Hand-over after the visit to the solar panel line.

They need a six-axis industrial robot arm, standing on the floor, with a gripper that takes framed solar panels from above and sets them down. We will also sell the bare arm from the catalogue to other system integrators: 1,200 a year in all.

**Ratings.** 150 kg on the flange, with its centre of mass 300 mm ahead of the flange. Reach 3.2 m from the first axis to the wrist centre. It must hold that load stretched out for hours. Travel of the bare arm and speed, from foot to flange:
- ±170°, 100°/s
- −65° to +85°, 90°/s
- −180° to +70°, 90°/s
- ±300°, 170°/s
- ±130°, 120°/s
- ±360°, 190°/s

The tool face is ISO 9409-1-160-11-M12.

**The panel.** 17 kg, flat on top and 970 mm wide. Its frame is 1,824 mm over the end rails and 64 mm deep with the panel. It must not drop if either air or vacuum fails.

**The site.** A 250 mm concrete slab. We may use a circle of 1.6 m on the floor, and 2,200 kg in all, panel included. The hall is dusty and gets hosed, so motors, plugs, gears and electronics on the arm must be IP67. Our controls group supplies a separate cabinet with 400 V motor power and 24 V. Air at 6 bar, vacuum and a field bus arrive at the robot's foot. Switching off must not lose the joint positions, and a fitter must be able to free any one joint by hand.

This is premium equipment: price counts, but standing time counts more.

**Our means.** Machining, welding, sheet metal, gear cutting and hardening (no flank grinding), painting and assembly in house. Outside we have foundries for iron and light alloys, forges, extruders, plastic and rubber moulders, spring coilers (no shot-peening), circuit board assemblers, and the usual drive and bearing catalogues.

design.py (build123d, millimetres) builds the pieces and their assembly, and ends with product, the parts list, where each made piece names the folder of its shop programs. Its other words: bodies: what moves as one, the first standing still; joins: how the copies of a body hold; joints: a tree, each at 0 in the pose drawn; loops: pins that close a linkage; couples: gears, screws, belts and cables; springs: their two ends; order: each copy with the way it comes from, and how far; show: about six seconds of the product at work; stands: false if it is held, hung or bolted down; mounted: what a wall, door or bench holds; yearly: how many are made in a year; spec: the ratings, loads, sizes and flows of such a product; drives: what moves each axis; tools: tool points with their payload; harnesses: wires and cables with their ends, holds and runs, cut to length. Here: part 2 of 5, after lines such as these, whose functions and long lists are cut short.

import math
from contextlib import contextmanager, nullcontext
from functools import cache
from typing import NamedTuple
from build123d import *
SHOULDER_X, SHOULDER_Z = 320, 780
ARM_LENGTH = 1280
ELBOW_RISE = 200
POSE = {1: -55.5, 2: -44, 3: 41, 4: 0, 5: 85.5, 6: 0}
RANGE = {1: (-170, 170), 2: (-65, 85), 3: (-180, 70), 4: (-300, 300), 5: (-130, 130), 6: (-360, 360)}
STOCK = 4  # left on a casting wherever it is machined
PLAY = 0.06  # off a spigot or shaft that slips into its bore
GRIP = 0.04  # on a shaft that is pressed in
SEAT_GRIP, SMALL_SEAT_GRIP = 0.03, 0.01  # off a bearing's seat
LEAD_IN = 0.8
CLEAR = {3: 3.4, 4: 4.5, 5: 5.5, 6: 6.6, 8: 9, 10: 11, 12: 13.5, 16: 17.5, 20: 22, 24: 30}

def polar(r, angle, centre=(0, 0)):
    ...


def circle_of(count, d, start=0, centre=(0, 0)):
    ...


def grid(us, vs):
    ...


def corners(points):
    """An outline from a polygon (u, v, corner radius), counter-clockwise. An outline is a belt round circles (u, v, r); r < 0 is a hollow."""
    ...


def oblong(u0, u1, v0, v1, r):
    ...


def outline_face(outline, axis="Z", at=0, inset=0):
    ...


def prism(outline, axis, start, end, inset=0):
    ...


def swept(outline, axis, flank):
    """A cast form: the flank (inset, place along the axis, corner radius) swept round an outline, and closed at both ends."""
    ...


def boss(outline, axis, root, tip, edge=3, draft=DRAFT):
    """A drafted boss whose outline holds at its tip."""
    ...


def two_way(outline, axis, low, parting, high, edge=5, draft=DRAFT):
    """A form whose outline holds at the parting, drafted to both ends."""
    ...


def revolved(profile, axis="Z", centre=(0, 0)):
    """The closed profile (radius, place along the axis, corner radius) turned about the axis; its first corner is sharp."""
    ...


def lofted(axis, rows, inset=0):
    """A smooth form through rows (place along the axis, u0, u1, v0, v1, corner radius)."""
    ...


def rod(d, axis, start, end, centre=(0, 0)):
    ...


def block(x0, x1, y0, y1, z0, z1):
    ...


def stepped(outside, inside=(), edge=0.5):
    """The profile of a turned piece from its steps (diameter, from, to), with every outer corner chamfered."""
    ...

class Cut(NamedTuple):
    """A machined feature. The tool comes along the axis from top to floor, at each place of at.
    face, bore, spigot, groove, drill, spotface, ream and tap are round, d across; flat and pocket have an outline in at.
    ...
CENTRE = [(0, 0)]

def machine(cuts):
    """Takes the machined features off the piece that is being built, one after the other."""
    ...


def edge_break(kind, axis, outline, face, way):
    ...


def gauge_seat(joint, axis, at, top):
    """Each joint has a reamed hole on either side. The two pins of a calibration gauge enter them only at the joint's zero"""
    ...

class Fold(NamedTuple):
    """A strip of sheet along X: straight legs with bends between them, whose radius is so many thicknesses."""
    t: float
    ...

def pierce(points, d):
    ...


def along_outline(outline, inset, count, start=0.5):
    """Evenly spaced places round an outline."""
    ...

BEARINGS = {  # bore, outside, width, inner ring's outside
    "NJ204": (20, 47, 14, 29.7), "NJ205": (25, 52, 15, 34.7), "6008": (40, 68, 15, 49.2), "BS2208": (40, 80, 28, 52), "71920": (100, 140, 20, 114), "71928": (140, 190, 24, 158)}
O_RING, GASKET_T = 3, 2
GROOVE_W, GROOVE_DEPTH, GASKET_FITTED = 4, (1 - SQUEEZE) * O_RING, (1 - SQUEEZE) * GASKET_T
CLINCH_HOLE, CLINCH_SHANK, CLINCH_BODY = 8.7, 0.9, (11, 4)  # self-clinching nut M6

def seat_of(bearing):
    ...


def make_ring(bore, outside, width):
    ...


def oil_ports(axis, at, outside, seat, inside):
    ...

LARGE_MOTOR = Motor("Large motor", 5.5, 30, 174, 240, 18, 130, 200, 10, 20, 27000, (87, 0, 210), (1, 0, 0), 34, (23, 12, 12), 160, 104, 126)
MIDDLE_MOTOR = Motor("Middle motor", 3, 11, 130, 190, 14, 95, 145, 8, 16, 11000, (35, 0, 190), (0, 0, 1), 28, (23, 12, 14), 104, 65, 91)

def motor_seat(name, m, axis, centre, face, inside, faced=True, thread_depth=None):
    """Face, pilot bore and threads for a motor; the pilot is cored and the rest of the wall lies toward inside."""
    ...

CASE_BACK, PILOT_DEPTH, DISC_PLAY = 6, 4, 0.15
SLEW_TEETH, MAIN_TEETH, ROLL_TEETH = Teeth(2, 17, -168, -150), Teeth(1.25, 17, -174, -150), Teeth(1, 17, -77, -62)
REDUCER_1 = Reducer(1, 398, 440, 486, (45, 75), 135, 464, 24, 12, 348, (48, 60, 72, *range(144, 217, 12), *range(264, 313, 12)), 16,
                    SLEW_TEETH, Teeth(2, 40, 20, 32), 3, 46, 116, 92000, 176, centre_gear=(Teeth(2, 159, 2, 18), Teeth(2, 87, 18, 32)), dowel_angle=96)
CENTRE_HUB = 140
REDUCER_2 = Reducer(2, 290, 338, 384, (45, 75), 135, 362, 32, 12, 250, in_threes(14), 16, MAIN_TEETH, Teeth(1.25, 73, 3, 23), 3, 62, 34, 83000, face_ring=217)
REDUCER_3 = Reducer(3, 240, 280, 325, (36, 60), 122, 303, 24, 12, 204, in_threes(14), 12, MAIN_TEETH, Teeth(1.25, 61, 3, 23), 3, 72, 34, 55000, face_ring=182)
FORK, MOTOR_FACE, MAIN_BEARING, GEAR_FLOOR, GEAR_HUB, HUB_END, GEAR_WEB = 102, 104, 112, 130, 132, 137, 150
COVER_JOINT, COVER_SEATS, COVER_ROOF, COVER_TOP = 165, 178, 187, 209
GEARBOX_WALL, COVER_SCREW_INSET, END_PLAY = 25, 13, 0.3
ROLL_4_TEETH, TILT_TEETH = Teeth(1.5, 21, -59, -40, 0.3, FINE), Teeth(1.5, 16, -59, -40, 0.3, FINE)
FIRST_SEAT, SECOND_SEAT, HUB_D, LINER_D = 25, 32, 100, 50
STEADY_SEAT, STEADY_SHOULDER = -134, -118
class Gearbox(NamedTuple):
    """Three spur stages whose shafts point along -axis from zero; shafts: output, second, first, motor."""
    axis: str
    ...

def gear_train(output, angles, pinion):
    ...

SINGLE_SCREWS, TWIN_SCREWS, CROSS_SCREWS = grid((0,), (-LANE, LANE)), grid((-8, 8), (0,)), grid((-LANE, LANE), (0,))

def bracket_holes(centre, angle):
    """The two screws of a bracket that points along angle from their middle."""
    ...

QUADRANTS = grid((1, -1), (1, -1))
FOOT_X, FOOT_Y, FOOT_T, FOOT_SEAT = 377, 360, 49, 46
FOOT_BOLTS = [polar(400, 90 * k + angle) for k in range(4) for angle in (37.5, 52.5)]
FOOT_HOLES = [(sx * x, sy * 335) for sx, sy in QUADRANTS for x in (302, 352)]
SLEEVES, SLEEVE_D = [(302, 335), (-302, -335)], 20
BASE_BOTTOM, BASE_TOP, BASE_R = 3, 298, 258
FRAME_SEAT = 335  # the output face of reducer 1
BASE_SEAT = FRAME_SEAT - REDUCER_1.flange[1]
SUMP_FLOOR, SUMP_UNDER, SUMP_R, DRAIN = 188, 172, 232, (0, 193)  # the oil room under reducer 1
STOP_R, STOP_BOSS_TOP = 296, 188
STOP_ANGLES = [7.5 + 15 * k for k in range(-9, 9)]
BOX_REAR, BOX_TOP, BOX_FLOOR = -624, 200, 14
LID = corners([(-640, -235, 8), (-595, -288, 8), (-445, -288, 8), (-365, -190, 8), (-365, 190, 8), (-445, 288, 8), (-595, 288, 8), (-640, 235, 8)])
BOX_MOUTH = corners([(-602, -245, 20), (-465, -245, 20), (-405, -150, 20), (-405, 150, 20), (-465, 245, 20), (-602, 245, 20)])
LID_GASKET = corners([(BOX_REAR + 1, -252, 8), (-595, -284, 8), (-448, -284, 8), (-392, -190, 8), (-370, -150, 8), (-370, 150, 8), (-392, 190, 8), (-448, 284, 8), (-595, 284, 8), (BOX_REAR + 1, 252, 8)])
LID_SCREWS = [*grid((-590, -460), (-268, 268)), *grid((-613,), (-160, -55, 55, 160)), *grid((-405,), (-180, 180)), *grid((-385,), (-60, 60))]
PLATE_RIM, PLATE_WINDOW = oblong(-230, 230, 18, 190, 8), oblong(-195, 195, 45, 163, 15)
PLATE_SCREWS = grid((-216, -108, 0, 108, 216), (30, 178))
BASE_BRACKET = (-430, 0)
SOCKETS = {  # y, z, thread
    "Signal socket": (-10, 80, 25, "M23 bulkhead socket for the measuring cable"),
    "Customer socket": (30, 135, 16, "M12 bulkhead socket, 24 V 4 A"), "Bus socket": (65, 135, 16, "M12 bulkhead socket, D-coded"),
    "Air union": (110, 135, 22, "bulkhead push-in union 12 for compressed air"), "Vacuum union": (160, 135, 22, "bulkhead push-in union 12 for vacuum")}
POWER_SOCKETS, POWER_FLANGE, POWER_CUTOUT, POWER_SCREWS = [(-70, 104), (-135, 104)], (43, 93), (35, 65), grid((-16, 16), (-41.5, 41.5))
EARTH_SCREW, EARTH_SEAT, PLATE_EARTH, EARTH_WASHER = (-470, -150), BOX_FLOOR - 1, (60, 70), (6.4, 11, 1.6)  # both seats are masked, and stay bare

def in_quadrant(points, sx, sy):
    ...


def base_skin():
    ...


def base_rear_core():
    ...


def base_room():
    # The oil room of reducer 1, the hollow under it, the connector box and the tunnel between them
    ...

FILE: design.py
BASE_CUTS = {
    **{f"sole {k}": Cut("flat", "Z", in_quadrant([(376, 205, 2), (376, 359, 2), (205, 359, 2), (205, 205, 2)], *q), 80, -STOCK - 1, 0) for k, q in enumerate(QUADRANTS, 1)},
    "jack holes": Cut("drill", "Z", FOOT_HOLES, 14, 0, FOOT_T + 3),
    "sleeve holes": Cut("ream", "Z", SLEEVES, SLEEVE_D + 4, 0, 18),
    "bolt holes": Cut("spotface", "Z", FOOT_BOLTS, CLEAR[24], 0, FOOT_T + 3),
    "gate flat": Cut("pocket", "Z", oblong(FOOT_X - 1, FOOT_X + 24, 220, 345, 11), 20, 0, 22),
    "reducer seat": Cut("bore", "Z", CENTRE, REDUCER_1.flange_d + 4, BASE_TOP, BASE_SEAT, 432, LEAD_IN),
    "reducer pilot": Cut("bore", "Z", CENTRE, REDUCER_1.case_d, BASE_SEAT, FRAME_SEAT - REDUCER_1.length - 2, 432, LEAD_IN),
    "seal seat": Cut("bore", "Z", CENTRE, 140, SUMP_FLOOR, SUMP_FLOOR - 12, 124, LEAD_IN),
    "reducer threads": Cut("tap", "Z", REDUCER_1.case_holes(), 12, BASE_SEAT, BASE_SEAT - 24),
    "dowel slot": REDUCER_1.dowel_slot("Z", REDUCER_1.case_dowel(), BASE_SEAT, -1),
    "lid face": Cut("flat", "Z", oblong(-630, -360, -292, 292, 2), 80, BOX_TOP + STOCK + 1, BOX_TOP),
    "lid threads": Cut("tap", "Z", LID_SCREWS, 6, BOX_TOP, BOX_TOP - 12),
    "washer seats": Cut("spotface", "Z", FOOT_BOLTS, 46, FOOT_T + 3, FOOT_SEAT),
    "stop block threads": Cut("tap", "Z", [polar(279, a) for a in STOP_ANGLES], 12, STOP_BOSS_TOP, STOP_BOSS_TOP - 20),
    "floor threads": Cut("tap", "Z", [*bracket_holes(BASE_BRACKET, 0), EARTH_SCREW], 6, BOX_FLOOR, BASE_BOTTOM - 2),
    "earth seat": Cut("spotface", "Z", [EARTH_SCREW], 20, BOX_FLOOR + 1, EARTH_SEAT),
    "plate face": Cut("flat", "X", oblong(-292, 292, 1, BOX_TOP + 2, 2), 80, BOX_REAR - STOCK - 1, BOX_REAR),
    "plate threads": Cut("tap", "X", PLATE_SCREWS, 6, BOX_REAR, BOX_REAR + 19),
    **oil_ports("Y", [DRAIN], -BASE_R - 10, -BASE_R - 1, -208),
}
BASE_HOLES = gauge_seat(1, "Y", (0, BASE_TOP - 12), -BASE_R - 1.5)


def make_base():
    with BuildPart() as part:
        add(base_skin())
        add(base_rear_core(), mode=Mode.SUBTRACT)
        add(base_room(), mode=Mode.SUBTRACT)
        machine({**BASE_CUTS, **BASE_HOLES})
    return part.part


SHEET_T = 3
BASE_LID_CUTS = {"upper edge": edge_break("rim", "Z", LID, SHEET_T, -1), "lower edge": edge_break("rim", "Z", LID, 0, 1)}


def base_lid_flat():
    with BuildSketch() as flat:
        add(outline_face(LID))
        pierce(LID_SCREWS, CLEAR[6])
    return flat.sketch


def make_base_lid():
    with BuildPart() as part:
        extrude(base_lid_flat(), SHEET_T)
        machine(BASE_LID_CUTS)
    return part.part


def connector_plate_flat():
    with BuildSketch() as flat:
        add(outline_face(PLATE_RIM))
        pierce(PLATE_SCREWS, CLEAR[6])
        pierce([PLATE_EARTH], CLINCH_HOLE)
        pierce([(y + u, z + v) for y, z in POWER_SOCKETS for u, v in POWER_SCREWS], CLEAR[4])
        with Locations(*POWER_SOCKETS):
            RectangleRounded(*POWER_CUTOUT, 3, mode=Mode.SUBTRACT)
        for y, z, d, _ in SOCKETS.values():
            pierce([(y, z)], d + 0.4)
    return flat.sketch


def make_connector_plate():
    with BuildPart() as part:
        extrude(connector_plate_flat(), SHEET_T)
    return part.part


def make_gasket(rim, window, screws, insets=(0, 0)):
    with BuildPart() as part:
        with BuildSketch():
            add(outline_face(rim, inset=insets[0]))
            add(outline_face(window, inset=insets[1]), mode=Mode.SUBTRACT)
            pierce(screws, CLEAR[6])
        extrude(amount=GASKET_T)
    return part.part


def make_lid_gasket():
    return make_gasket(LID_GASKET, BOX_MOUTH, LID_SCREWS)


def make_plate_gasket():
    return make_gasket(PLATE_RIM, PLATE_WINDOW, PLATE_SCREWS)


SOCKET_INSIDE, HOSE_D = 14, 12
PANEL_FACE = BOX_REAR - GASKET_FITTED - SHEET_T


def make_panel_socket(d, mouth):
    """A bulkhead socket or hose union; its collar bears on z = 0."""
    with BuildPart() as part:
        add(revolved(stepped([(d, -24, -4), (d + 8, -4, 0), (d, 0, SOCKET_INSIDE)], [(mouth, -24, -8), (0, -8, SOCKET_INSIDE)], 0)))
    return part.part


def make_power_socket():
    """Its flange bears on z = 0."""
    width, length = POWER_CUTOUT
    with BuildPart() as part:
        for size, height in ((POWER_FLANGE, -10), ((width + 6, length + 8), -29), ((width - 1, length - 1), SOCKET_INSIDE)):
            with BuildSketch():
                RectangleRounded(*size, 3)
            extrude(amount=height)
        with BuildSketch(Plane.XY.offset(-29)):
            RectangleRounded(width, length, 2)
        extrude(amount=15, mode=Mode.SUBTRACT)
        add([rod(4, "Z", -9, 0, hole) for hole in POWER_SCREWS], mode=Mode.SUBTRACT)
    return part.part


def make_lock_nut(d):
    with BuildPart() as part:
        with BuildSketch():
            RegularPolygon(d / 2 + 3, 6, major_radius=False)
            pierce(CENTRE, d)
        extrude(amount=5)
    return part.part


# ---------------------------------------------------------------- Turning frame
SHOULDER = (SHOULDER_X, SHOULDER_Z)
FRAME_UNDER, FRAME_PARTING, FRAME_FLOOR, FRAME_PAD = FRAME_SEAT - PILOT_DEPTH, 360, 369, 365
GEAR_RELIEF = 0.5  # over the hub of the centre gear of reducer 1
STOP_PIN_D = 44
STOP_SOCKET, SOCKET_BOSS_R, SOCKET_BOSS_TOP = FRAME_UNDER + 75, 46, 445  # the socket bears 160 kN, where the pin gives at 60
MOTOR_1_ANGLE = 128
MOTOR_1, MOTOR_1_FACE = polar(REDUCER_1.off_centre, MOTOR_1_ANGLE), 484
SHOULDER_FACE = -60  # the output face of reducer 2
MOTOR_REACH = 175  # from a reducer's output face to its motor
CHEEK_SEAT, MOTOR_2_FACE = SHOULDER_FACE + REDUCER_2.flange[1], SHOULDER_FACE + MOTOR_REACH
MOTOR_2_THREAD = 19  # the holes end blind in the wall of the oil room
CHEEK_R, CHEEK_FRONT, CHEEK_WALL, WELL_R = 218, -12, 17, 190
TRAY = [(STOP_R, 0, 40), (120, 135, 135), (-150, 195, 74), (-360, -65, 36), (-360, -215, 36), (20, -262, 56), (90, -70, 165)]
CHEEK = [(362, 12, 270, -100, 215, 90), (440, 12, 325, -35, 205, 75), (520, 22, 410, -12, 180, 55), (610, 50, 497, -6, 138, 38), (700, 88, 520, -6, 100, 30), (790, 118, 515, -6, 80, 28)]
GUSSET = [(364, -5, 385, -9, 9, 6), (402, 110, 390, -8, 8, 6), (440, 265, 400, -7, 7, 5), (500, 370, 420, -5.5, 5.5, 4)]
FRAME_BOLTS = REDUCER_1.out_holes(turn=MOTOR_1_ANGLE, way=-1)
BALANCER_Y, PIVOT = -140, (-410, 645)
CRADLE_BOLTS = grid((-365, -225), (BALANCER_Y - 75, BALANCER_Y + 75))
BAY, BAY_BACK, BAY_FACE = (10, 180, 364, 624), 198, 296  # the boards' recess
BAY_MIDDLE = ((BAY[0] + BAY[1]) / 2, (BAY[2] + BAY[3]) / 2)
BAY_RIM, BAY_WINDOW = (oblong(-u, u, -v, v, r) for inset, r in ((0, 16), (18, 10)) for u, v in [(BAY[1] - BAY_MIDDLE[0] - inset, BAY[3] - BAY_MIDDLE[1] - inset)])
BUTTON_ROW, BAY_SCREW_U, BAY_SCREW_V = -51, 76, 121
BAY_SCREWS = [*grid((-BAY_SCREW_U, BAY_SCREW_U), (-110, BUTTON_ROW, -BUTTON_ROW, 110)), *grid((0,), (-BAY_SCREW_V, BAY_SCREW_V))]  # they press the gasket on all four sides
GROMMET, GROMMET_D = (64, 560), 40
SHOULDER_PLUGS = [polar(145, angle, SHOULDER) for angle in (25, -90)]  # axis 2 is filled up to the first, which leaves a quarter of its room to air, and drained by the second
SHOULDER_STOPS = (-37, 168)  # the faces that the dampers meet, in degrees from forward toward up
WELL_POST, DRESS_POST, SHOULDER_POST, BAY_BRACKET = (0, -95), (20, 92), (35, -212), (60, 215)


def shoulder_stop(angle, way):
    face = [polar(r, angle, SHOULDER) for r in (200, 288)]
    heel = [polar(288, angle + 5 * way, SHOULDER), polar(200, angle + 28 * way, SHOULDER)]
    return two_way(corners([(*p, 8) for p in (*face, *heel)][::way]), "Y", -9, 20, 46, 4)


def socket_boss():
    return two_way([(STOP_R, 0, SOCKET_BOSS_R)], "Z", FRAME_UNDER, FRAME_PARTING, SOCKET_BOSS_TOP, 4, 0.02)


@cache
def frame_skin():
    with BuildPart() as part:
        add(swept(TRAY, "Z", [(30, FRAME_UNDER), (12, FRAME_UNDER, 8), (0, FRAME_PARTING), (2, 398, 6), (10, 398)]))
        add(swept(TRAY, "Z", [(30, FRAME_FLOOR), (22, FRAME_FLOOR, 5), (16, 400)]), mode=Mode.SUBTRACT)
        add(revolved([(247, BASE_TOP + 4), (BASE_R - 1, BASE_TOP + 4), (BASE_R + 2, FRAME_PARTING), (BASE_R + 1, FRAME_FLOOR - 2), (244, FRAME_FLOOR - 2)]))
        add(Pos(40, -285) * Rot(0, 0, 50) * lofted("Z", GUSSET))
        add(lofted("Z", CHEEK))
        add(revolved([(0, CHEEK_FRONT), (CHEEK_R, CHEEK_FRONT, 5), (CHEEK_R, 52, 25), (178, MOTOR_2_FACE - 6, 15), (0, MOTOR_2_FACE - 6)], "Y", SHOULDER))
        add(boss([(*SHOULDER, 112)], "Y", 100, MOTOR_2_FACE + STOCK))
        add(boss(oblong(SHOULDER_X - 36, SHOULDER_X + 36, 18, 72, 8), "Z", 965, 1022, 4, 0.15))
        add([shoulder_stop(SHOULDER_STOPS[0], -1), shoulder_stop(SHOULDER_STOPS[1], 1)])
        add(socket_boss())
        add(boss(oblong(MOTOR_1[0] - 89, MOTOR_1[0] + 89, MOTOR_1[1] - 89, MOTOR_1[1] + 89, 37), "Z", FRAME_PAD, MOTOR_1_FACE + STOCK))
        add(prism(oblong(*BAY, 16), "Y", BAY_BACK - 12, BAY_FACE + STOCK))
    return part.part


@cache
def frame_rooms():
    # The well with the cheek's hollow, the room of reducer 2, the boards' recess, and the shaft under motor 1
    with BuildPart() as well:
        add(lofted("Z", CHEEK, CHEEK_WALL) & block(0, 600, -200, 300, FRAME_FLOOR, 760))
        add(revolved([(0, FRAME_FLOOR), (WELL_R, FRAME_FLOOR, 4), (WELL_R, 620, 90), (0, 620)]) & block(0, 300, -300, 300, 300, 700))
        add(prism(oblong(-4, 138, 400, 645, 20), "Y", -30, BAY_BACK))
        add([rod(2 * CHEEK_R - 16, "Y", -50, 300, SHOULDER), socket_boss()], mode=Mode.SUBTRACT)
        add(prism(oblong(*BAY, 16), "Y", BAY_BACK - 12, BAY_FACE), mode=Mode.SUBTRACT)
        add(two_way([(0, 0, REDUCER_1.bore / 2 - STOCK)], "Z", 280, FRAME_PARTING, 440))
    reducer = revolved([(0, -70), (192, -70), (192, CHEEK_SEAT - STOCK), (165, CHEEK_SEAT - STOCK), (165, 86, 6), (61, 86), (61, 170), (0, 170)], "Y", SHOULDER)
    bay = swept(oblong(*BAY, 28), "Y", [(24, BAY_BACK), (19, BAY_BACK, 4), (17, BAY_FACE + 50)])
    return well.part, reducer, bay, boss([(*MOTOR_1, 57)], "Z", MOTOR_1_FACE + 10, FRAME_PAD, 6)


FRAME_CUTS = {
    "reducer 1 pilot": Cut("bore", "Z", CENTRE, REDUCER_1.carrier_d, FRAME_UNDER, FRAME_SEAT, 100, LEAD_IN),
    "centre gear relief": Cut("bore", "Z", CENTRE, CENTRE_HUB + 4, FRAME_SEAT, FRAME_SEAT + GEAR_RELIEF, 100),
    "liner bore": Cut("bore", "Z", CENTRE, REDUCER_1.bore, FRAME_SEAT, FRAME_FLOOR + 1, 104),
    "reducer 1 screws": Cut("drill", "Z", FRAME_BOLTS, CLEAR[16], FRAME_SEAT, FRAME_FLOOR + 1),
    "pinion hole": Cut("spotface", "Z", [MOTOR_1], SLEW_TEETH.tip_d + 2, FRAME_SEAT, FRAME_PAD + 1),
    "dowel slot 1": REDUCER_1.dowel_slot("Z", REDUCER_1.out_dowel(turn=MOTOR_1_ANGLE, way=-1), FRAME_SEAT, 1),
    "gate flat": Cut("pocket", "Z", oblong(-420, -395, BALANCER_Y - 72, BALANCER_Y + 72, 11), 20, FRAME_PARTING - 4, FRAME_PARTING + 15),
    "stop pin seat": Cut("spotface", "Z", [(STOP_R, 0)], STOP_PIN_D, FRAME_UNDER, STOP_SOCKET),
    "stop pin thread": Cut("tap", "Z", [(STOP_R, 0)], 16, STOP_SOCKET, STOP_SOCKET + 26),
    "screw seats": Cut("spotface", "Z", FRAME_BOLTS[3:], 27, FRAME_FLOOR + 1, FRAME_PAD),
    "deep screw seats": Cut("spotface", "Z", FRAME_BOLTS[:3], 27, FRAME_FLOOR + 1, FRAME_PAD),
    "cradle pad": Cut("pocket", "Z", oblong(-408, -200, BALANCER_Y - 150, BALANCER_Y + 142, 12), 20, 399, FRAME_PAD),
    "cradle threads": Cut("tap", "Z", CRADLE_BOLTS, 16, FRAME_PAD, FRAME_UNDER - 4),
    **motor_seat("motor 1", LARGE_MOTOR, "Z", MOTOR_1, MOTOR_1_FACE, 0),
    "pinion bearing seat": Cut("bore", "Z", [MOTOR_1], BEARINGS["6008"][1] - SMALL_SEAT_GRIP, FRAME_PAD, MOTOR_1_FACE + STEADY_SEAT, SLEW_TEETH.tip_d + 2, LEAD_IN),
    **{name + " 1": cut for name, cut in oil_ports("Z", [polar(150, MOTOR_1_ANGLE + 120)], FRAME_FLOOR + 1, FRAME_PAD, FRAME_SEAT - 1).items()},
    "post threads": Cut("tap", "Z", [*bracket_holes(DRESS_POST, 90), *bracket_holes(WELL_POST, 0), *bracket_holes(SHOULDER_POST, -60)], 6, FRAME_FLOOR, FRAME_FLOOR - 12),
    "bracket threads": Cut("tap", "Z", bracket_holes(BAY_BRACKET, 90), 6, BAY[3], BAY[3] - 11),
    "reducer 2 seat": Cut("bore", "Y", [SHOULDER], REDUCER_2.flange_d + 10, CHEEK_FRONT, CHEEK_SEAT, 330, LEAD_IN),
    "reducer 2 pilot": Cut("bore", "Y", [SHOULDER], REDUCER_2.case_d, CHEEK_SEAT, 78, 330, LEAD_IN),
    "reducer 2 threads": Cut("tap", "Y", REDUCER_2.case_holes(SHOULDER), 12, CHEEK_SEAT, CHEEK_SEAT + 24),
    "dowel slot 2": REDUCER_2.dowel_slot("Y", REDUCER_2.case_dowel(SHOULDER), CHEEK_SEAT, 1, SHOULDER),
    **motor_seat("motor 2", LARGE_MOTOR, "Y", SHOULDER, MOTOR_2_FACE, 0, thread_depth=MOTOR_2_THREAD),
    **oil_ports("Y", SHOULDER_PLUGS, MOTOR_2_FACE + 18, MOTOR_2_FACE - 8, 80),
    "bay face": Cut("flat", "Y", oblong(BAY[0] - 2, BAY[1] + 2, BAY[2] - 2, BAY[3] + 2, 2), 80, BAY_FACE + STOCK + 1, BAY_FACE),
    "bay threads": Cut("tap", "Y", [(BAY_MIDDLE[0] + u, BAY_MIDDLE[1] + v) for u, v in BAY_SCREWS], 6, BAY_FACE, BAY_FACE - 15),
}
FRAME_HOLES = {"grommet hole": Cut("drill", "Y", [GROMMET], GROMMET_D, BAY_BACK, BAY_BACK - 14), "top pad thread": Cut("tap", "Y", [(SHOULDER_X + 18, 1009)], 10, 14, 36),
               **gauge_seat(1, "Y", (0, BASE_TOP + 14), -BASE_R - 1.5), **gauge_seat(2, "X", (8, SHOULDER_Z), SHOULDER_X + CHEEK_R + 1)}


def make_turning_frame():
    with BuildPart() as part:
        add(frame_skin())
        for room in frame_rooms():
            add(room, mode=Mode.SUBTRACT)
        machine({**FRAME_CUTS, **FRAME_HOLES})
    return part.part


# The liner turns with the frame, keeps the cables out of the oil, and runs in the seal of the sump
LINER_TRACK, LINER_SEAT, LINER_END = REDUCER_1.bore - 1, REDUCER_1.bore + 2 * GRIP, SUMP_UNDER - 3
BASE_LINER = stepped([(LINER_TRACK, LINER_END, FRAME_SEAT), (LINER_SEAT, FRAME_SEAT, FRAME_FLOOR), (REDUCER_1.bore + 5, FRAME_FLOOR, FRAME_FLOOR + 6)], [(106, LINER_END, FRAME_FLOOR + 6)], 1.5)
# The soft stop pin is the buffer of axis 1. The base's lug meets it 81 below its socket; it bends at 4.7 kN m, takes up 3.7 kJ in 45 degrees, and is then renewed.
STOP_PIN_END, STOP_PIN_SEAT, STOP_PIN_STEP = 210, 248, 225
STOP_PIN = stepped([(STOP_PIN_D - 4, STOP_PIN_END, STOP_PIN_STEP), (STOP_PIN_D - PLAY, STOP_PIN_STEP, STOP_SOCKET)], [(26, STOP_PIN_END, STOP_PIN_SEAT), (CLEAR[16], STOP_PIN_SEAT, STOP_SOCKET)], 1)


def make_base_liner():
    with BuildPart() as part:
        add(revolved(BASE_LINER))
    return part.part


def make_stop_pin():
    with BuildPart() as part:
        add(revolved(STOP_PIN))
    return part.part


# The measurement board, the brake release board and the battery hang on the bay's cover
STANDOFF_L, BOARD_T = 12, 1.6
MEASURING_BOARD, MEASURING_BOARD_AT = (116, 100), 52
BRAKE_BOARD, BRAKE_BOARD_AT = (116, 64), -34
BUTTONS = [(-40 + 16 * k, BUTTON_ROW - BRAKE_BOARD_AT) for k in range(6)]
GUARD = (BAY[1] - BAY[0], 25, 10)  # each brake release button lies 7 deep in a well of its own
GUARD_HOLES = {"wells": Cut("drill", "Z", [(x, 0) for x, _ in BUTTONS], 14, GUARD[2] / 2, -GUARD[2] / 2 - 1),
               "screw holes": Cut("drill", "Z", grid((-BAY_SCREW_U, BAY_SCREW_U), (0,)), CLEAR[6], GUARD[2] / 2, -GUARD[2] / 2 - 1)}
BATTERY, BATTERY_AT = (70, 30, 20), -90
BATTERY_SCREWS = [(-43, BATTERY_AT), (43, BATTERY_AT)]
SERIAL_NETS, BRAKE_NETS = ["+24V", "GND", "DATA_A", "DATA_B"], ["LIFT", "HAND", "0V", "0V"]
BRAKE_PINS = (1, 3, 4, 6)  # the corners of a six-way plug, which can't be swapped with the four-way serial plug
BRAKE_AMPS = {1: 0.8, 2: 0.8, 3: 0.8, 4: 0.5, 5: 0.5, 6: 0.4}


def resolver_nets(axis):
    """Three twisted pairs, and their screen. Three resolvers share an exciter."""
    return [*[winding + pole for winding in ("EXC" + "AB"[axis > 3], f"SIN{axis}", f"COS{axis}") for pole in ("_P", "_N")], "GND"]


def board_holes(size, at=0):
    return grid((5 - size[0] / 2, size[0] / 2 - 5), (at + 5 - size[1] / 2, at + size[1] / 2 - 5))


STANDOFFS = [*board_holes(MEASURING_BOARD, MEASURING_BOARD_AT), *board_holes(BRAKE_BOARD, BRAKE_BOARD_AT), *BATTERY_SCREWS]


def bay_cover_flat():
    with BuildSketch() as flat:
        add(outline_face(BAY_RIM))
        pierce(BAY_SCREWS, CLEAR[6])
        pierce(STANDOFFS, 4.2)
        pierce([(x, y + BRAKE_BOARD_AT) for x, y in BUTTONS], 9)
    return flat.sketch


def make_bay_cover():
    with BuildPart() as part:
        extrude(bay_cover_flat(), SHEET_T)
    return part.part


def make_bay_gasket():
    return make_gasket(BAY_RIM, BAY_WINDOW, BAY_SCREWS)


def make_board(size):
    with BuildPart() as part:
        with BuildSketch():
            Rectangle(*size)
            pierce(board_holes(size), 3.2)
        extrude(amount=BOARD_T)
    return part.part


def make_measuring_board():
    return make_board(MEASURING_BOARD)


def make_brake_board():
    return make_board(BRAKE_BOARD)


def make_battery():
    with BuildPart() as part:
        with BuildSketch():
            RectangleRounded(96, 14, 3)
            pierce([(x, 0) for x, _ in BATTERY_SCREWS], CLEAR[3])
        extrude(amount=BOARD_T)
        with BuildSketch(Plane.XY.offset(-7)):
            RectangleRounded(*BATTERY[:2], 6)
        extrude(amount=BATTERY[2])
    return part.part


def make_button_guard():
    with BuildPart() as part:
        Box(*GUARD)
        machine(GUARD_HOLES)
    return part.part


def make_button_cap():
    with BuildPart() as part:
        add(revolved(stepped([(13, -3, 0), (9, 0, SHEET_T), (11, SHEET_T, SHEET_T + 1.5), (5, SHEET_T + 1.5, STANDOFF_L - 5.3)], edge=0)))
    return part.part


def make_grommet():
    with BuildPart() as part:
        add(revolved(stepped([(GROMMET_D + 6, -3, 0), (GROMMET_D, 0, 12), (GROMMET_D + 3, 12, 15)], [(31, -3, 15)], 0)))
    return part.part


# ---------------------------------------------------------------- Balancer: along X, with its pivot at the origin
EAR = (-236, -44)  # where its eye is pinned, on the lower arm
EYE_AT = (Pos(SHOULDER_X, 0, SHOULDER_Z) * Rot(0, POSE[2], 0) * Pos(EAR[0], 0, EAR[1])).position
BALANCER_LENGTH = math.dist(PIVOT, (EYE_AT.X, EYE_AT.Z))
BALANCER_TILT = math.degrees(math.atan2(PIVOT[1] - EYE_AT.Z, EYE_AT.X - PIVOT[0]))
SHELL_R, SHELL_WALL, SHELL_REAR, SHELL_FRONT, SHELL_NOSE, SPRING_SEAT, TRUNNION = 185, 10, -150, 380, 405, 362, 208
SHELL_SCREWS, GUIDE_SCREWS = circle_of(8, 378, 22.5), circle_of(6, 110)
ROD_D, GUIDE_D, EYE_NECK, PISTON_AT = 60, 84, 80, 670  # the last two behind the eye
# Four nested springs, right- and left-handed in turn, pull with 17 kN when the arm is upright and 30 kN at its forward end.
# They are long and soft, so that the stroke of 258 changes their stress by 285 N/mm2 at most, up to 680. With ground ends they stay 56 clear of solid, as EN 13906 asks.
SPRINGS = {  # wire, outside, active coils, step of both seats
    "Outer spring": (25, 340, 6.5, 0), "Middle spring": (21, 282, 8, 5), "Inner spring": (18, 232, 10, 10), "Core spring": (14, 186, 12.5, 15)}
SPRING_FREE, SPRING_FITTED = 880, SPRING_SEAT + PISTON_AT - BALANCER_LENGTH
EYE_HALF = BEARINGS["BS2208"][2] / 2
CRADLE_IN, CRADLE_OUT, CRADLE_X, CRADLE_FOOT = 216, 262, -295, FRAME_PAD + 56
DRESS_SCREWS = [(-335, 660), (-335, 625), (-275, 642)]
# The arms run into the sole without a step, 72 thick, and a long blend widens them to it
CRADLE_SOLE, CRADLE_HALF, CRADLE_BLEND, CRADLE_EDGE = (92, 92), 45, 250, 8
CRADLE_BOTTOM, CRADLE_TOP = FRAME_PAD - STOCK - 1, PIVOT[1] + 50


@cache
def cradle_skin():
    def mirrored(middle, half):
        return corners([(middle + side * u, z, r) for side in (1, -1) for u, z, r in half[::side]])

    y, (length, width), outside = BALANCER_Y, CRADLE_SOLE, CRADLE_OUT + STOCK
    front = mirrored(y, [(width, CRADLE_BOTTOM, 20), (outside, 510, 225), (outside, CRADLE_TOP, 14), (CRADLE_IN, CRADLE_TOP, 14), (CRADLE_IN, 422, 200)])
    side_view = mirrored(CRADLE_X, [(length, CRADLE_BOTTOM - 20, 5), (length, 425, 60), (CRADLE_HALF, 535, CRADLE_BLEND), (CRADLE_HALF, CRADLE_TOP + 20, 5)])
    with BuildPart() as part:
        add(two_way(front, "X", CRADLE_X - length - 10, CRADLE_X, CRADLE_X + length + 10, 1, 0.02))
        add(prism(side_view, "Y", y - 300, y + 300), mode=Mode.INTERSECT)
        rims = [e for face in part.faces() if abs(face.normal_at().X) > 0.8 for e in face.edges()]
        fillet([e for e in rims if sum(e.is_same(other) for other in rims) == 1], CRADLE_EDGE)
        for side in (-1, 1):
            add(two_way([(*PIVOT, 58), (CRADLE_X + 2, PIVOT[1] - 3, 40)], "Y", *sorted(y + side * w for w in (CRADLE_IN + 2, 245, outside + 1)), 5))
    return part.part


CRADLE_CUTS = {
    "sole": Cut("flat", "Z", oblong(CRADLE_X - 94, CRADLE_X + 94, BALANCER_Y - 102, BALANCER_Y + 102, 2), 80, CRADLE_BOTTOM - 2, FRAME_PAD),
    "screw holes": Cut("drill", "Z", CRADLE_BOLTS, CLEAR[16], FRAME_PAD, CRADLE_FOOT + 2),
    "screw seats": Cut("spotface", "Z", CRADLE_BOLTS, 27, CRADLE_FOOT + 20, CRADLE_FOOT),
    **{f"{name} {hand}": Cut(kind, "Y", at, d, BALANCER_Y + side * top, BALANCER_Y + side * floor, 0, lead) for hand, side in (("right", -1), ("left", 1)) for name, kind, at, d, top, floor, lead in (
        ("outer face", "flat", oblong(-472, -244, 555, 707, 2), 80, CRADLE_OUT + STOCK + 2, CRADLE_OUT, 0),
        ("bearing seat", "bore", [PIVOT], seat_of("BS2208"), CRADLE_OUT, CRADLE_IN + 10, LEAD_IN),
        ("shaft hole", "bore", [PIVOT], 70, CRADLE_IN + 10, CRADLE_IN, 0),
        ("bracket threads", "tap", DRESS_SCREWS, 8, CRADLE_OUT, CRADLE_OUT - 16, 0))},
}


def make_cradle():
    with BuildPart() as part:
        add(cradle_skin())
        machine(CRADLE_CUTS)
    return part.part


@cache
def shell_skin():
    with BuildPart() as part:
        add(revolved([(0, SHELL_REAR - 6), (170, SHELL_REAR - 6), (203, SHELL_REAR - 2), (203, -118, 5), (SHELL_R, -104, 12), (SHELL_R, SHELL_FRONT - 2, 26), (132, SHELL_FRONT, 8), (124, SHELL_FRONT + 11, 8),
                      (88, SHELL_FRONT + 13, 6), (80, SHELL_NOSE + 2, 3), (35, SHELL_NOSE + 6), (0, SHELL_NOSE + 6)], "X"))
        add(revolved([(0, -TRUNNION - STOCK - 1), (42, -TRUNNION - STOCK, 3), (58, -165), (58, 165), (42, TRUNNION + STOCK, 3), (0, TRUNNION + STOCK + 1)], "Y"))
        add(boss(oblong(95, 135, -9, 9, 8), "Z", 170, SHELL_R + 28, 7, 0.1))
    return part.part


def shell_room():
    # The springs' room, in whose front wall each spring has a recess that centres it
    r, core, (outer, *inner) = SHELL_R - SHELL_WALL, GUIDE_D / 2 - STOCK, SPRINGS.values()
    seats = [corner for _, outside, _, step in inner for corner in ((outside / 2 + 2, SPRING_SEAT + step - 5), (outside / 2 + 1.5, SPRING_SEAT + step))]
    return revolved([(0, SHELL_REAR - 75), (r, SHELL_REAR - 70), (r, SPRING_SEAT - 16), (outer[1] / 2 + 1.5, SPRING_SEAT - 8), (outer[1] / 2 + 1.5, SPRING_SEAT), *seats,
                     (core, seats[-1][1]), (core, SHELL_NOSE + 60), (0, SHELL_NOSE + 62)], "X")


SHELL_CUTS = {
    "nose face": Cut("face", "X", CENTRE, 170, SHELL_NOSE + STOCK + 2, SHELL_NOSE, 76),
    "guide bore": Cut("bore", "X", CENTRE, GUIDE_D, SHELL_NOSE, SPRING_SEAT - 2, 76, LEAD_IN),
    "guide threads": Cut("tap", "X", GUIDE_SCREWS, 8, SHELL_NOSE, SHELL_NOSE - 16),
    "lid face": Cut("face", "X", CENTRE, 410, SHELL_REAR - STOCK - 2, SHELL_REAR, 348),
    "lid threads": Cut("tap", "X", SHELL_SCREWS, 10, SHELL_REAR, SHELL_REAR + 20),
    **{f"{name} {hand}": Cut(kind, "Y", CENTRE, d, side * top, side * floor, 0, lead) for hand, side in (("right", -1), ("left", 1)) for name, kind, d, top, floor, lead in (
        ("trunnion face", "face", 92, TRUNNION + STOCK + 2, TRUNNION, 0),
        ("shaft seat", "bore", 40, TRUNNION, TRUNNION - 14, LEAD_IN),
        ("shaft thread", "tap", 16, TRUNNION - 14, SHELL_R - SHELL_WALL - 5, 0))},
}
SHELL_HOLES = {"lifting hole": Cut("drill", "Y", [(115, SHELL_R + 13)], 12, -12, 13)}


def make_balancer_shell():
    with BuildPart() as part:
        add(shell_skin())
        add(shell_room(), mode=Mode.SUBTRACT)
        machine({**SHELL_CUTS, **SHELL_HOLES})
    return part.part


CUP_DEPTH, CUP_TOP = 46, 55  # the lid is a cup, into which the piston runs when the arm is upright


def balancer_lid_room():
    return revolved([(0, CUP_DEPTH), (95, CUP_DEPTH, 100), (170, CUP_DEPTH - 8, 5), (174, -STOCK), (0, -STOCK)])


def balancer_lid_casting():
    return revolved([(0, -STOCK), (203, -STOCK), (202, 12, 4), (179.5, 13, 3), (178, CUP_TOP - 8, 12), (97, CUP_TOP, 100), (0, CUP_TOP)]) - balancer_lid_room()


VENTS = circle_of(4, 120, 45)  # tapped for the jacking screws that hold the piston while the balancer is changed, and shut by breathers
BALANCER_LID_CUTS = {"screw seats": Cut("spotface", "Z", SHELL_SCREWS, 18, 17, 10), "vents": Cut("tap", "Z", VENTS, 8, CUP_TOP, CUP_DEPTH - 3),
                     "joint face": Cut("face", "Z", CENTRE, 424, -STOCK - 2, 0, 344), "screw holes": Cut("drill", "Z", SHELL_SCREWS, CLEAR[10], 0, 11)}


def make_balancer_lid():
    with BuildPart() as part:
        add(balancer_lid_casting())
        machine(BALANCER_LID_CUTS)
    return part.part


def piston_casting():
    # Each spring stands on a step, and the next step centres it
    steps = [corner for wire, outside, _, z in SPRINGS.values() for corner in ((outside / 2 - wire - 1.5, z), (outside / 2 - wire - 2, z + 5))]
    return revolved([(0, -16), (163, -16, 4), (164, 0), *steps, (50, 28, 8), (0, 28)])


PISTON_SCREW_SEAT = -3  # sunk so far that the screw's head stays clear of the lid when the arm is upright
PISTON_CUTS = {"rod seat": Cut("bore", "Z", CENTRE, ROD_D, 28, 16, 0, LEAD_IN), "screw hole": Cut("drill", "Z", CENTRE, CLEAR[20], 16, -10), "screw seat": Cut("spotface", "Z", CENTRE, 36, -16, PISTON_SCREW_SEAT),
               "gate flat": Cut("pocket", "Z", oblong(161, 186, -45, 45, 11), 20, -18, 1)}


def make_piston():
    with BuildPart() as part:
        add(piston_casting())
        machine(PISTON_CUTS)
    return part.part


ROD_L = PISTON_AT - 16 - EYE_NECK
PISTON_ROD = stepped([(ROD_D - PLAY, 0, ROD_L)], edge=1)
PISTON_ROD_CUTS = {"piston thread": Cut("tap", "Z", CENTRE, 20, 0, 42), "eye thread": Cut("tap", "Z", CENTRE, 24, ROD_L, ROD_L - 42)}
GUIDE = stepped([(GUIDE_D - 4, -160, -48), (GUIDE_D - PLAY, -48, 0), (130, 0, 12)], [(65, -160, -120), (62, -120, -28), (65, -28, 12)])
GUIDE_CUTS = {"screw holes": Cut("drill", "Z", GUIDE_SCREWS, CLEAR[8], 12, -1)}
EAR_OUTSIDE, EAR_INSIDE = -205, -75
REAR_SHAFT_END, REAR_SCREW_SEAT = TRUNNION - 14 + END_PLAY, 245  # it stays off the floor of its seat, so that its screw clamps bearing and spacer
REAR_SHOULDER = CRADLE_IN + 10 + 2 * EYE_HALF
REAR_SHAFT_TOP = CRADLE_OUT - 1  # it swings with the balancer, clear of the dress hoop on the cradle's face
REAR_SHAFT = stepped([(40 - 0.02, REAR_SHAFT_END, REAR_SHOULDER), (50, REAR_SHOULDER, REAR_SHAFT_TOP)], [(CLEAR[16], REAR_SHAFT_END, REAR_SCREW_SEAT), (26, REAR_SCREW_SEAT, REAR_SHAFT_TOP)])
REAR_SPACER = stepped([(50, TRUNNION, CRADLE_IN + 10)], [(40.2, TRUNNION, CRADLE_IN + 10)])
FRONT_SCREW_SEAT = 12
FRONT_SHAFT = stepped([(40 - 0.02, -30, EYE_HALF), (50 - PLAY, EYE_HALF, 65 + END_PLAY), (64, 65 + END_PLAY, 71)], [(CLEAR[16], -30, FRONT_SCREW_SEAT), (26, FRONT_SCREW_SEAT, 71)])
FRONT_SLEEVE = stepped([(64, -71, -65), (50 - PLAY, -65, -EYE_HALF)], [(0, -71, -32), (40 + PLAY, -32, -EYE_HALF)])
FRONT_SLEEVE_CUTS = {"thread": Cut("tap", "Z", CENTRE, 16, -71, -28)}


def make_piston_rod():
    with BuildPart() as part:
        add(revolved(PISTON_ROD))
        machine(PISTON_ROD_CUTS)
    return part.part


def make_rod_guide():
    with BuildPart() as part:
        add(revolved(GUIDE))
        machine(GUIDE_CUTS)
    return part.part


def make_rear_shaft():
    with BuildPart() as part:
        add(revolved(REAR_SHAFT))
    return part.part


def make_rear_spacer():
    with BuildPart() as part:
        add(revolved(REAR_SPACER))
    return part.part


def make_front_shaft():
    with BuildPart() as part:
        add(revolved(FRONT_SHAFT))
    return part.part


def make_front_sleeve():
    with BuildPart() as part:
        add(revolved(FRONT_SLEEVE))
        machine(FRONT_SLEEVE_CUTS)
    return part.part


def rod_eye_casting():
    return two_way([(0, 0, 55), (-EYE_NECK + 4, 12, 8), (-EYE_NECK + 4, -12, 8)], "Z", -20, 0, 20, 4)


ROD_EYE_CUTS = {"bearing seat": Cut("bore", "Z", CENTRE, seat_of("BS2208"), 20, -EYE_HALF, 0, LEAD_IN), "shaft hole": Cut("bore", "Z", CENTRE, 70, -20, 0.5 - EYE_HALF),
                "neck face": Cut("face", "X", CENTRE, 62, -EYE_NECK - STOCK - 1, -EYE_NECK), "neck thread": Cut("tap", "X", CENTRE, 24, -EYE_NECK, -EYE_NECK + 29)}


def make_rod_eye():
    with BuildPart() as part:
        add(rod_eye_casting())
        machine(ROD_EYE_CUTS)
    return part.part


def make_spring(name):
    wire, outside, _, _ = SPRINGS[name]
    return make_ring(outside - 2 * wire, outside, SPRING_FITTED)


def make_outer_spring():
    return make_spring("Outer spring")


def make_middle_spring():
    return make_spring("Middle spring")


def make_inner_spring():
    return make_spring("Inner spring")


def make_core_spring():
    return make_spring("Core spring")

# The dress pack's hoop stands over the balancer. Its flat runs up the right side, over and down; across it lies the frame's x.
HOOP_T, HOOP_FOOT, HOOP_SLOPE, HOOP_X = 4, 475, 215, (-470, -415)
HOOP_TOP = 2 * (CRADLE_OUT - HOOP_T - HOOP_SLOPE * math.sin(math.radians(45)))
HOOP = Fold(HOOP_T, (275, HOOP_SLOPE, HOOP_TOP, HOOP_SLOPE, 150), (45, 45, 45, 45))
HOOP_HAND, HOOP_HAND_TOP, HOOP_OUTSIDE = (2, 718), 749, BALANCER_Y - CRADLE_OUT - HOOP_T


def hoop_flat():
    rear, front = HOOP_X
    right = [(600, rear, 30), (HOOP_FOOT, -400, 12), (HOOP_FOOT, -280, 12), (590, -185, 12), (622, 22, 20), (HOOP_HAND_TOP, 22, 8), (HOOP_HAND_TOP, -18, 8), (675, -18, 20), (685, front, 30)]
    left = [(HOOP.length - 90, front, 20), (HOOP.length - 90, -255, 12), (HOOP.length, -255, 12), (HOOP.length, rear, 12)]
    with BuildSketch() as flat:
        add(outline_face(corners([*[(z - HOOP_FOOT, x, r) for z, x, r in right], *left][::-1])))
        pierce([(z - HOOP_FOOT, x) for x, z in (*DRESS_SCREWS, *grid((-370, -310), (500,)), *grid((-410, -360, -310), (565,)))], CLEAR[8])
        pierce([(HOOP.x(4, HOOP_FOOT + HOOP.legs[0] - z), x) for x, z in DRESS_SCREWS], CLEAR[8])
        pierce([(HOOP_HAND[1] - HOOP_FOOT + up, HOOP_HAND[0]) for _, up in SINGLE_SCREWS], CLINCH_HOLE)
    return flat.sketch


def make_dress_hoop():
    with BuildPart() as part:
        add(HOOP.folded(hoop_flat()))
    return part.part


# ---------------------------------------------------------------- Lower arm: along Z from axis 2
ELBOW = (0, ARM_LENGTH)
ELBOW_FACE = -172  # the output face of reducer 3
ARM_PARTING, ARM_WALL = -195, 13
ARM_SIDE = [(0, 0, 178), (-690, 340, 900), (*ELBOW, 158), (-580, 420, -500)]
ARM_CROWN = [(14, -60), (0, ARM_PARTING), (4, -255, 300), (40, -360)]
ARM_DEPTH = corners([(-75, -300, 30), (-75, 230, 600), (-166, 900, 600), (-180, 1500, 18), (-222, 1500, 18), (-348, 1075, 250), (-322, 240, 350), (-165, -300, 30)])
SHOULDER_FLOOR, ELBOW_FLOOR = -86, -196
ARM_WINDOWS = [(62, 560), (42, 810)]
# Each bracket's clamp lies behind a window: screws' middle, pad outside, pad inside, way
ARM_BRACKETS = [((62, 500), -104, -137, 90), ((38, 870), -154, -187, -90)]
SHOULDER_DAMPERS, SHOULDER_DAMPER_Y = [polar(262, 56), polar(262, 95)], -34
DAMPER_D, DAMPER_L, DAMPER_PIN_D, DAMPER_COLLAR, DAMPER_SPIGOT, DAMPER_SCREW_SEAT = 56, 44, 36, 6, 12, 14  # a rubber ring on a steel pin
# Side, seat and height of the damper on the arm's belly, and of the two that the lug of the arm housing meets at the ends of axis 3
ELBOW_DAMPER_Y, ELBOW_DAMPERS = -188, [(1, 188, 775), (-1, 150, 1125), (1, 170, 1135)]
PAD_T, PAD_FLOOR, OVERRUN = 18, 4, 1.5
ARM_PADS = [(125, 255, -318), (40, 275, -320), (65, 1085, -336), (-25, 1075, -338)]  # spot-faced mounting places: x, z, floor
ARM_BOSSES = [(48, 585, -340), (92, 790, -347)]
ARM_DATUMS = [(-8, 205, -306), (126, 1190, -308)]  # round spot faces beside the two openings: x, z, floor
NAME_PAD, NAME_PAD_FACE = oblong(68, 134, 350, 410, 6), -329


def arm_form(side, wall, edge):
    with BuildPart() as part:
        add(swept(side, "Y", [(inset + wall, *rest) for inset, *rest in ARM_CROWN]))
        add(prism(ARM_DEPTH, "X", -300, 300, wall), mode=Mode.INTERSECT)
        rims = [e for face in part.faces() if abs(face.normal_at().Y) > 0.8 for e in face.edges()]
        fillet([e for e in rims if sum(e.is_same(other) for other in rims) == 1], edge)
    return part.part


def pad_holes(u, v):
    return [(u, v - 18), (u, v + 18)]


def bracket_pad(centre):
    return oblong(centre[0] - 34, centre[0] + 34, centre[1] - 22, centre[1] + 22, 8)


@cache
def lower_arm_skin():
    ear = [(*EAR, 58), (-115, -95, 26), (-125, 62, 26)]
    with BuildPart() as part:
        add(arm_form(ARM_SIDE, 0, 14))
        add(boss([(0, 0, 160)], "Y", -100, SHOULDER_FACE + PILOT_DEPTH))
        add(boss([(*ELBOW, 134)], "Y", -190, ELBOW_FACE + PILOT_DEPTH))
        add(two_way(ear, "Y", EAR_OUTSIDE - STOCK, ARM_PARTING, BALANCER_Y - 28, 5))
        add(two_way(ear, "Y", BALANCER_Y + 28, -100, EAR_INSIDE + STOCK, 5))
        add([boss([(*centre, 28)], "Y", -100, SHOULDER_DAMPER_Y + STOCK, 3, 0.1) for centre in SHOULDER_DAMPERS])
        add([boss(bracket_pad(centre), "Y", outside - 25, outside) for centre, outside, _, _ in ARM_BRACKETS])
        add([boss([(x, z - 12, 13), (x, z + 12, 13)], "Y", y + 25, y, 2, 0.2) for x, z, y in ARM_BOSSES])
        add(boss(NAME_PAD, "Y", NAME_PAD_FACE + 10, NAME_PAD_FACE, 1, 0.2))
        for side, seat, z in ELBOW_DAMPERS:
            add(two_way(oblong(*sorted((side * (seat - 24), side * (seat + STOCK))), z - 38, z + 38, 7), "Y", ELBOW_DAMPER_Y - 26, ARM_PARTING, ELBOW_DAMPER_Y + 26, 3))
    return part.part


def lower_arm_prints():
    return [boss([(0, 0, 146), (14, 80, 108)], "Y", ARM_PARTING + 5, -380), boss([(*ELBOW, 114), (4, ARM_LENGTH - 40, 100)], "Y", ELBOW_FLOOR - STOCK, -400),
            *[boss([(*centre, 32)], "Y", ARM_PARTING - 5, -60) for centre in ARM_WINDOWS]]


@cache
def lower_arm_room():
    # The cable way from the shoulder's opening to the elbow's
    with BuildPart() as part:
        add(arm_form([*ARM_SIDE[:2], (3, ARM_LENGTH - 55, 152), ARM_SIDE[3]], ARM_WALL, 8))
        add([boss(bracket_pad(centre), "Y", outside, inside) for centre, outside, inside, _ in ARM_BRACKETS], mode=Mode.SUBTRACT)
        add(boss([(*ELBOW, 170)], "Y", -170, ELBOW_FLOOR - STOCK), mode=Mode.SUBTRACT)
        add(lower_arm_prints())
    return part.part


LOWER_ARM_CUTS = {
    "shoulder pilot": Cut("bore", "Y", CENTRE, REDUCER_2.carrier_d, SHOULDER_FACE + PILOT_DEPTH, SHOULDER_FACE, 0, LEAD_IN),
    "elbow pilot": Cut("bore", "Y", [ELBOW], REDUCER_3.carrier_d, ELBOW_FACE + PILOT_DEPTH, ELBOW_FACE, 0, LEAD_IN),
    "shoulder screws": Cut("drill", "Y", REDUCER_2.out_holes(), CLEAR[16], SHOULDER_FACE, SHOULDER_FLOOR - 5),
    "elbow screws": Cut("drill", "Y", REDUCER_3.out_holes(ELBOW), CLEAR[12], ELBOW_FACE, ELBOW_FLOOR - 5),
    "shoulder dowel slot": REDUCER_2.dowel_slot("Y", REDUCER_2.out_dowel(), SHOULDER_FACE, -1),
    "elbow dowel slot": REDUCER_3.dowel_slot("Y", REDUCER_3.out_dowel(ELBOW), ELBOW_FACE, -1, ELBOW),
    "inner ear seat": Cut("bore", "Y", [EAR], 68, EAR_INSIDE + STOCK, EAR_INSIDE),
    "ear bore": Cut("bore", "Y", [EAR], 50, EAR_INSIDE, EAR_OUTSIDE - STOCK - 1, 0, LEAD_IN),
    "damper posts": Cut("face", "Y", SHOULDER_DAMPERS, 60, SHOULDER_DAMPER_Y + STOCK + 1, SHOULDER_DAMPER_Y),
    "damper pin seats": Cut("bore", "Y", SHOULDER_DAMPERS, DAMPER_PIN_D, SHOULDER_DAMPER_Y, SHOULDER_DAMPER_Y - DAMPER_SPIGOT, 0, LEAD_IN),
    "damper post threads": Cut("tap", "Y", SHOULDER_DAMPERS, 16, SHOULDER_DAMPER_Y - DAMPER_SPIGOT, SHOULDER_DAMPER_Y - 40),
    **{f"bracket holes {k}": Cut("drill", "Y", bracket_holes(centre, way), CLEAR[6], outside, inside - 1) for k, (centre, outside, inside, way) in enumerate(ARM_BRACKETS, 1)},
    "shoulder screw seats": Cut("spotface", "Y", REDUCER_2.out_holes(), 27, SHOULDER_FLOOR - 110, SHOULDER_FLOOR),
    "elbow screw seats": Cut("spotface", "Y", REDUCER_3.out_holes(ELBOW), 20, ELBOW_FLOOR - STOCK - 1, ELBOW_FLOOR),
    "outer ear seat": Cut("bore", "Y", [EAR], 68, EAR_OUTSIDE - STOCK, EAR_OUTSIDE),
    **{f"mounting place {k}": Cut("pocket", "Y", [(x, z - 18, 13), (x, z + 18, 13)], 20, y - 12, y) for k, (x, z, y) in enumerate(ARM_PADS, 1)},
    **{f"datum face {k}": Cut("spotface", "Y", [(x, z)], 24, y - 12, y) for k, (x, z, y) in enumerate(ARM_DATUMS, 1)},
    **{f"mounting threads {k}": Cut("tap", "Y", [(x, z - 12), (x, z + 12)], 8, y, y + 28) for k, (x, z, y) in enumerate([*ARM_PADS, *ARM_BOSSES], 1)},
    **{f"damper seat {k}": Cut("pocket", "Y", oblong(*sorted((side * seat, side * (seat + 34))), z - 52, z + 52, 11), 20, ELBOW_DAMPER_Y + 28, ELBOW_DAMPER_Y - 27)
       for k, (side, seat, z) in enumerate(ELBOW_DAMPERS, 1)},
}
LOWER_ARM_HOLES = {**{f"damper threads {k}": Cut("tap", "X", pad_holes(ELBOW_DAMPER_Y, z), 6, side * seat, side * (seat - 12)) for k, (side, seat, z) in enumerate(ELBOW_DAMPERS, 1)},
                   **gauge_seat(2, "X", (-110, 0), 170), **gauge_seat(3, "X", (-191, ARM_LENGTH), -159)}


def make_lower_arm():
    with BuildPart() as part:
        add(lower_arm_skin())
        add(lower_arm_room(), mode=Mode.SUBTRACT)
        machine({**LOWER_ARM_CUTS, **LOWER_ARM_HOLES})
    return part.part


DAMPER_PIN = stepped([(DAMPER_PIN_D - PLAY, END_PLAY - DAMPER_SPIGOT, 0), (DAMPER_D, 0, DAMPER_COLLAR), (DAMPER_PIN_D - PLAY, DAMPER_COLLAR, DAMPER_L)],
                     [(CLEAR[16], END_PLAY - DAMPER_SPIGOT, DAMPER_SCREW_SEAT), (26, DAMPER_SCREW_SEAT, DAMPER_L)])


def make_damper_pin():
    with BuildPart() as part:
        add(revolved(DAMPER_PIN))
    return part.part


def make_shoulder_damper():
    bore, outside = DAMPER_PIN_D / 2, DAMPER_D / 2
    with BuildPart() as part:
        add(revolved([(bore, DAMPER_COLLAR), (outside, DAMPER_COLLAR), (outside - 1, DAMPER_L, 3), (bore + 0.4, DAMPER_L)]))
    return part.part


def make_elbow_damper():
    with BuildPart() as part:
        add(boss(oblong(-20, 20, -32, 32, 6), "Z", 0, PAD_T, 3, 0.15))
        add([revolved([(0, 0), (3.2, 0), (3.4, PAD_FLOOR), (5.5, PAD_FLOOR), (5.8, PAD_T), (0, PAD_T)], "Z", hole) for hole in pad_holes(0, 0)], mode=Mode.SUBTRACT)
    return part.part


# ---------------------------------------------------------------- Arm housing: axis 3 at the origin, axis 4 along X
AXIS_4 = (0, ELBOW_RISE)
ELBOW_SEAT, MOTOR_3_FACE = ELBOW_FACE + REDUCER_3.flange[1], ELBOW_FACE + MOTOR_REACH
NOSE = 262
FRONT_BEARING = 222
ROLL_SHAFTS = gear_train(AXIS_4, (10, -52, 77), ROLL_4_TEETH)
ROLL_RIM = [(*ROLL_SHAFTS[k], r) for k, r in ((0, 148), (2, 113), (3, 92), (1, 131))]
ROLL_BOX = Gearbox("X", -55, ROLL_SHAFTS, ROLL_RIM, along_outline(ROLL_RIM, COVER_SCREW_INSET, 16, 0), along_outline(ROLL_RIM, COVER_SCREW_INSET, 16)[2::11], ROLL_4_TEETH, [(225, 268), (225, 90)])
ELBOW_LUG_SIDE, ELBOW_LUG_END = 70, ELBOW_DAMPER_Y - 20
HOUSING_PAD, HOUSING_BRACKET = 318, (30, -20)
HOUSING_BOSS, HOUSING_BOSS_TOP = (-40, -72), 296
ROLL_COVER_HUB, ROLL_COVER_BRACKET, LINER_HOLE = 238, (205, 205), LINER_D + 4


def elbow_lug():
    """Each of its two inner flanks lies flat on a damper, OVERRUN beyond an end of axis 3."""
    ends = [RANGE[3][0] - OVERRUN + 180, RANGE[3][1] + OVERRUN]
    rear, front = (seat + PAD_T + 1 for _, seat, _ in ELBOW_DAMPERS[1:])
    between = math.radians(ends[1] - ends[0])
    tip = polar((front - rear * math.cos(between)) / math.sin(between), ends[0] + 90, polar(rear, ends[0]))
    return corners([(*tip, 10), *[(*polar(ELBOW_LUG_SIDE, way, tip), 10) for way in (ends[1] - 90, sum(ends) / 2, ends[0] + 90)]])


@cache
def arm_housing_skin():
    box = ROLL_BOX
    with BuildPart() as part:
        add(revolved([(0, -170), (112, -170), (112, 185, 40), (120, 205, 20), (120, NOSE + STOCK, 3), (0, NOSE + STOCK)], "X", AXIS_4))
        add(revolved([(0, -170), (137, -170), (135, -100, 16), (100, -84), (0, -84)], "X", (-7, ELBOW_RISE + 3)))
        add(revolved([(0, ELBOW_SEAT - STOCK), (172, ELBOW_SEAT - STOCK), (170, -50, 25), (140, -12, 15), (0, -12)], "Y"))
        add(boss(oblong(-89, 89, -89, 89, 32), "Y", -20, MOTOR_3_FACE + STOCK))
        add(two_way(corners([(60, -140, 20), (170, -70, 60), (250, 120, 20), (60, 120, 20)]), "Y", -68, -53, -38, 10))
        add(boss(elbow_lug(), "Y", -60, ELBOW_LUG_END, 5))
        add(swept(box.outline, "X", [(12, box.w(MOTOR_FACE - STOCK)), (2, box.w(MOTOR_FACE - STOCK), 6), (0, box.w(COVER_JOINT + STOCK))]))
        add(boss(oblong(-60, 150, -56, 16, 12), "Z", 285, HOUSING_PAD, 4, 0.2))
        add(boss([(*HOUSING_BOSS, 11), (HOUSING_BOSS[0], -45, 11)], "Z", 262, HOUSING_BOSS_TOP, 2, 0.2))
    return part.part


@cache
def arm_housing_rooms():
    # The tube's room with the gear chamber, and the room of reducer 3
    box = ROLL_BOX
    with BuildPart() as barrel:
        add(revolved([(0, -200), (56, -200), (56, 150), (86, 185), (86, NOSE + 60), (0, NOSE + 60)], "X", AXIS_4))
        add(revolved([(0, -156), (83, -156, 10), (83, 200, 10), (0, 200)], "X", (9, ELBOW_RISE + 12)))
        add(revolved([(0, -157), (108, -157, 10), (108, -112, 10), (60, -95), (0, -95)], "X", (-2, ELBOW_RISE + 6)))
        add(box.chamber())
        add(rod(MIDDLE_MOTOR.spigot - 2 * STOCK, "X", box.w(GEAR_FLOOR + 5), box.w(60), box.shafts[3]))
    return barrel.part, revolved([(0, -180), (136, -180), (136, -44, 4), (85, -40, 10), (61, -24), (61, 60), (0, 60)], "Y")


ARM_HOUSING_CUTS = {
    "reducer face": Cut("bore", "Y", CENTRE, 348, -152, ELBOW_SEAT, 272),
    "reducer pilot": Cut("bore", "Y", CENTRE, REDUCER_3.case_d, ELBOW_SEAT, -48, 272, LEAD_IN),
    "reducer threads": Cut("tap", "Y", REDUCER_3.case_holes(), 12, ELBOW_SEAT, ELBOW_SEAT + 20),
    "dowel slot": REDUCER_3.dowel_slot("Y", REDUCER_3.case_dowel(), ELBOW_SEAT, 1),
    **ROLL_BOX.housing_cuts(),
    "nose face": Cut("face", "X", [AXIS_4], 244, NOSE + STOCK + 1, NOSE, 172),
    "front seal seat": Cut("bore", "X", [AXIS_4], 200, NOSE, NOSE - 13, 172, LEAD_IN),
    "front bearing seat": Cut("bore", "X", [AXIS_4], seat_of("71928"), NOSE - 13, FRONT_BEARING, 172, LEAD_IN),
    "motor 3 face": Cut("pocket", "Y", oblong(-92, 92, -92, 92, 14), 20, 34, MOTOR_3_FACE),
    **motor_seat("motor 3", LARGE_MOTOR, "Y", (0, 0), MOTOR_3_FACE, -100, False),
    **oil_ports("Y", [(116, 30), (0, -118)], -11, -14, -50),
    "bracket threads": Cut("tap", "Z", bracket_holes(HOUSING_BRACKET, 0), 6, HOUSING_PAD, HOUSING_PAD - 12),
    "extra load threads": Cut("tap", "Z", grid((-42, 135), (-42, 2)), 10, HOUSING_PAD, HOUSING_PAD - 14),
}
MOTOR_4_SEAT = motor_seat("motor 4", MIDDLE_MOTOR, "X", ROLL_SHAFTS[3], ROLL_BOX.w(MOTOR_FACE), -300)
ARM_HOUSING_HOLES = {"boss thread": Cut("tap", "Z", [HOUSING_BOSS], 8, HOUSING_BOSS_TOP, HOUSING_BOSS_TOP - 14),
                     **gauge_seat(3, "X", (ELBOW_SEAT + 12, 0), -173), **gauge_seat(4, "Z", (NOSE - 20, 0), ELBOW_RISE + 121)}


def make_arm_housing():
    with BuildPart() as part:
        add(arm_housing_skin())
        for room in arm_housing_rooms():
            add(room, mode=Mode.SUBTRACT)
        machine({**ARM_HOUSING_CUTS, **MOTOR_4_SEAT, **ARM_HOUSING_HOLES})
    return part.part
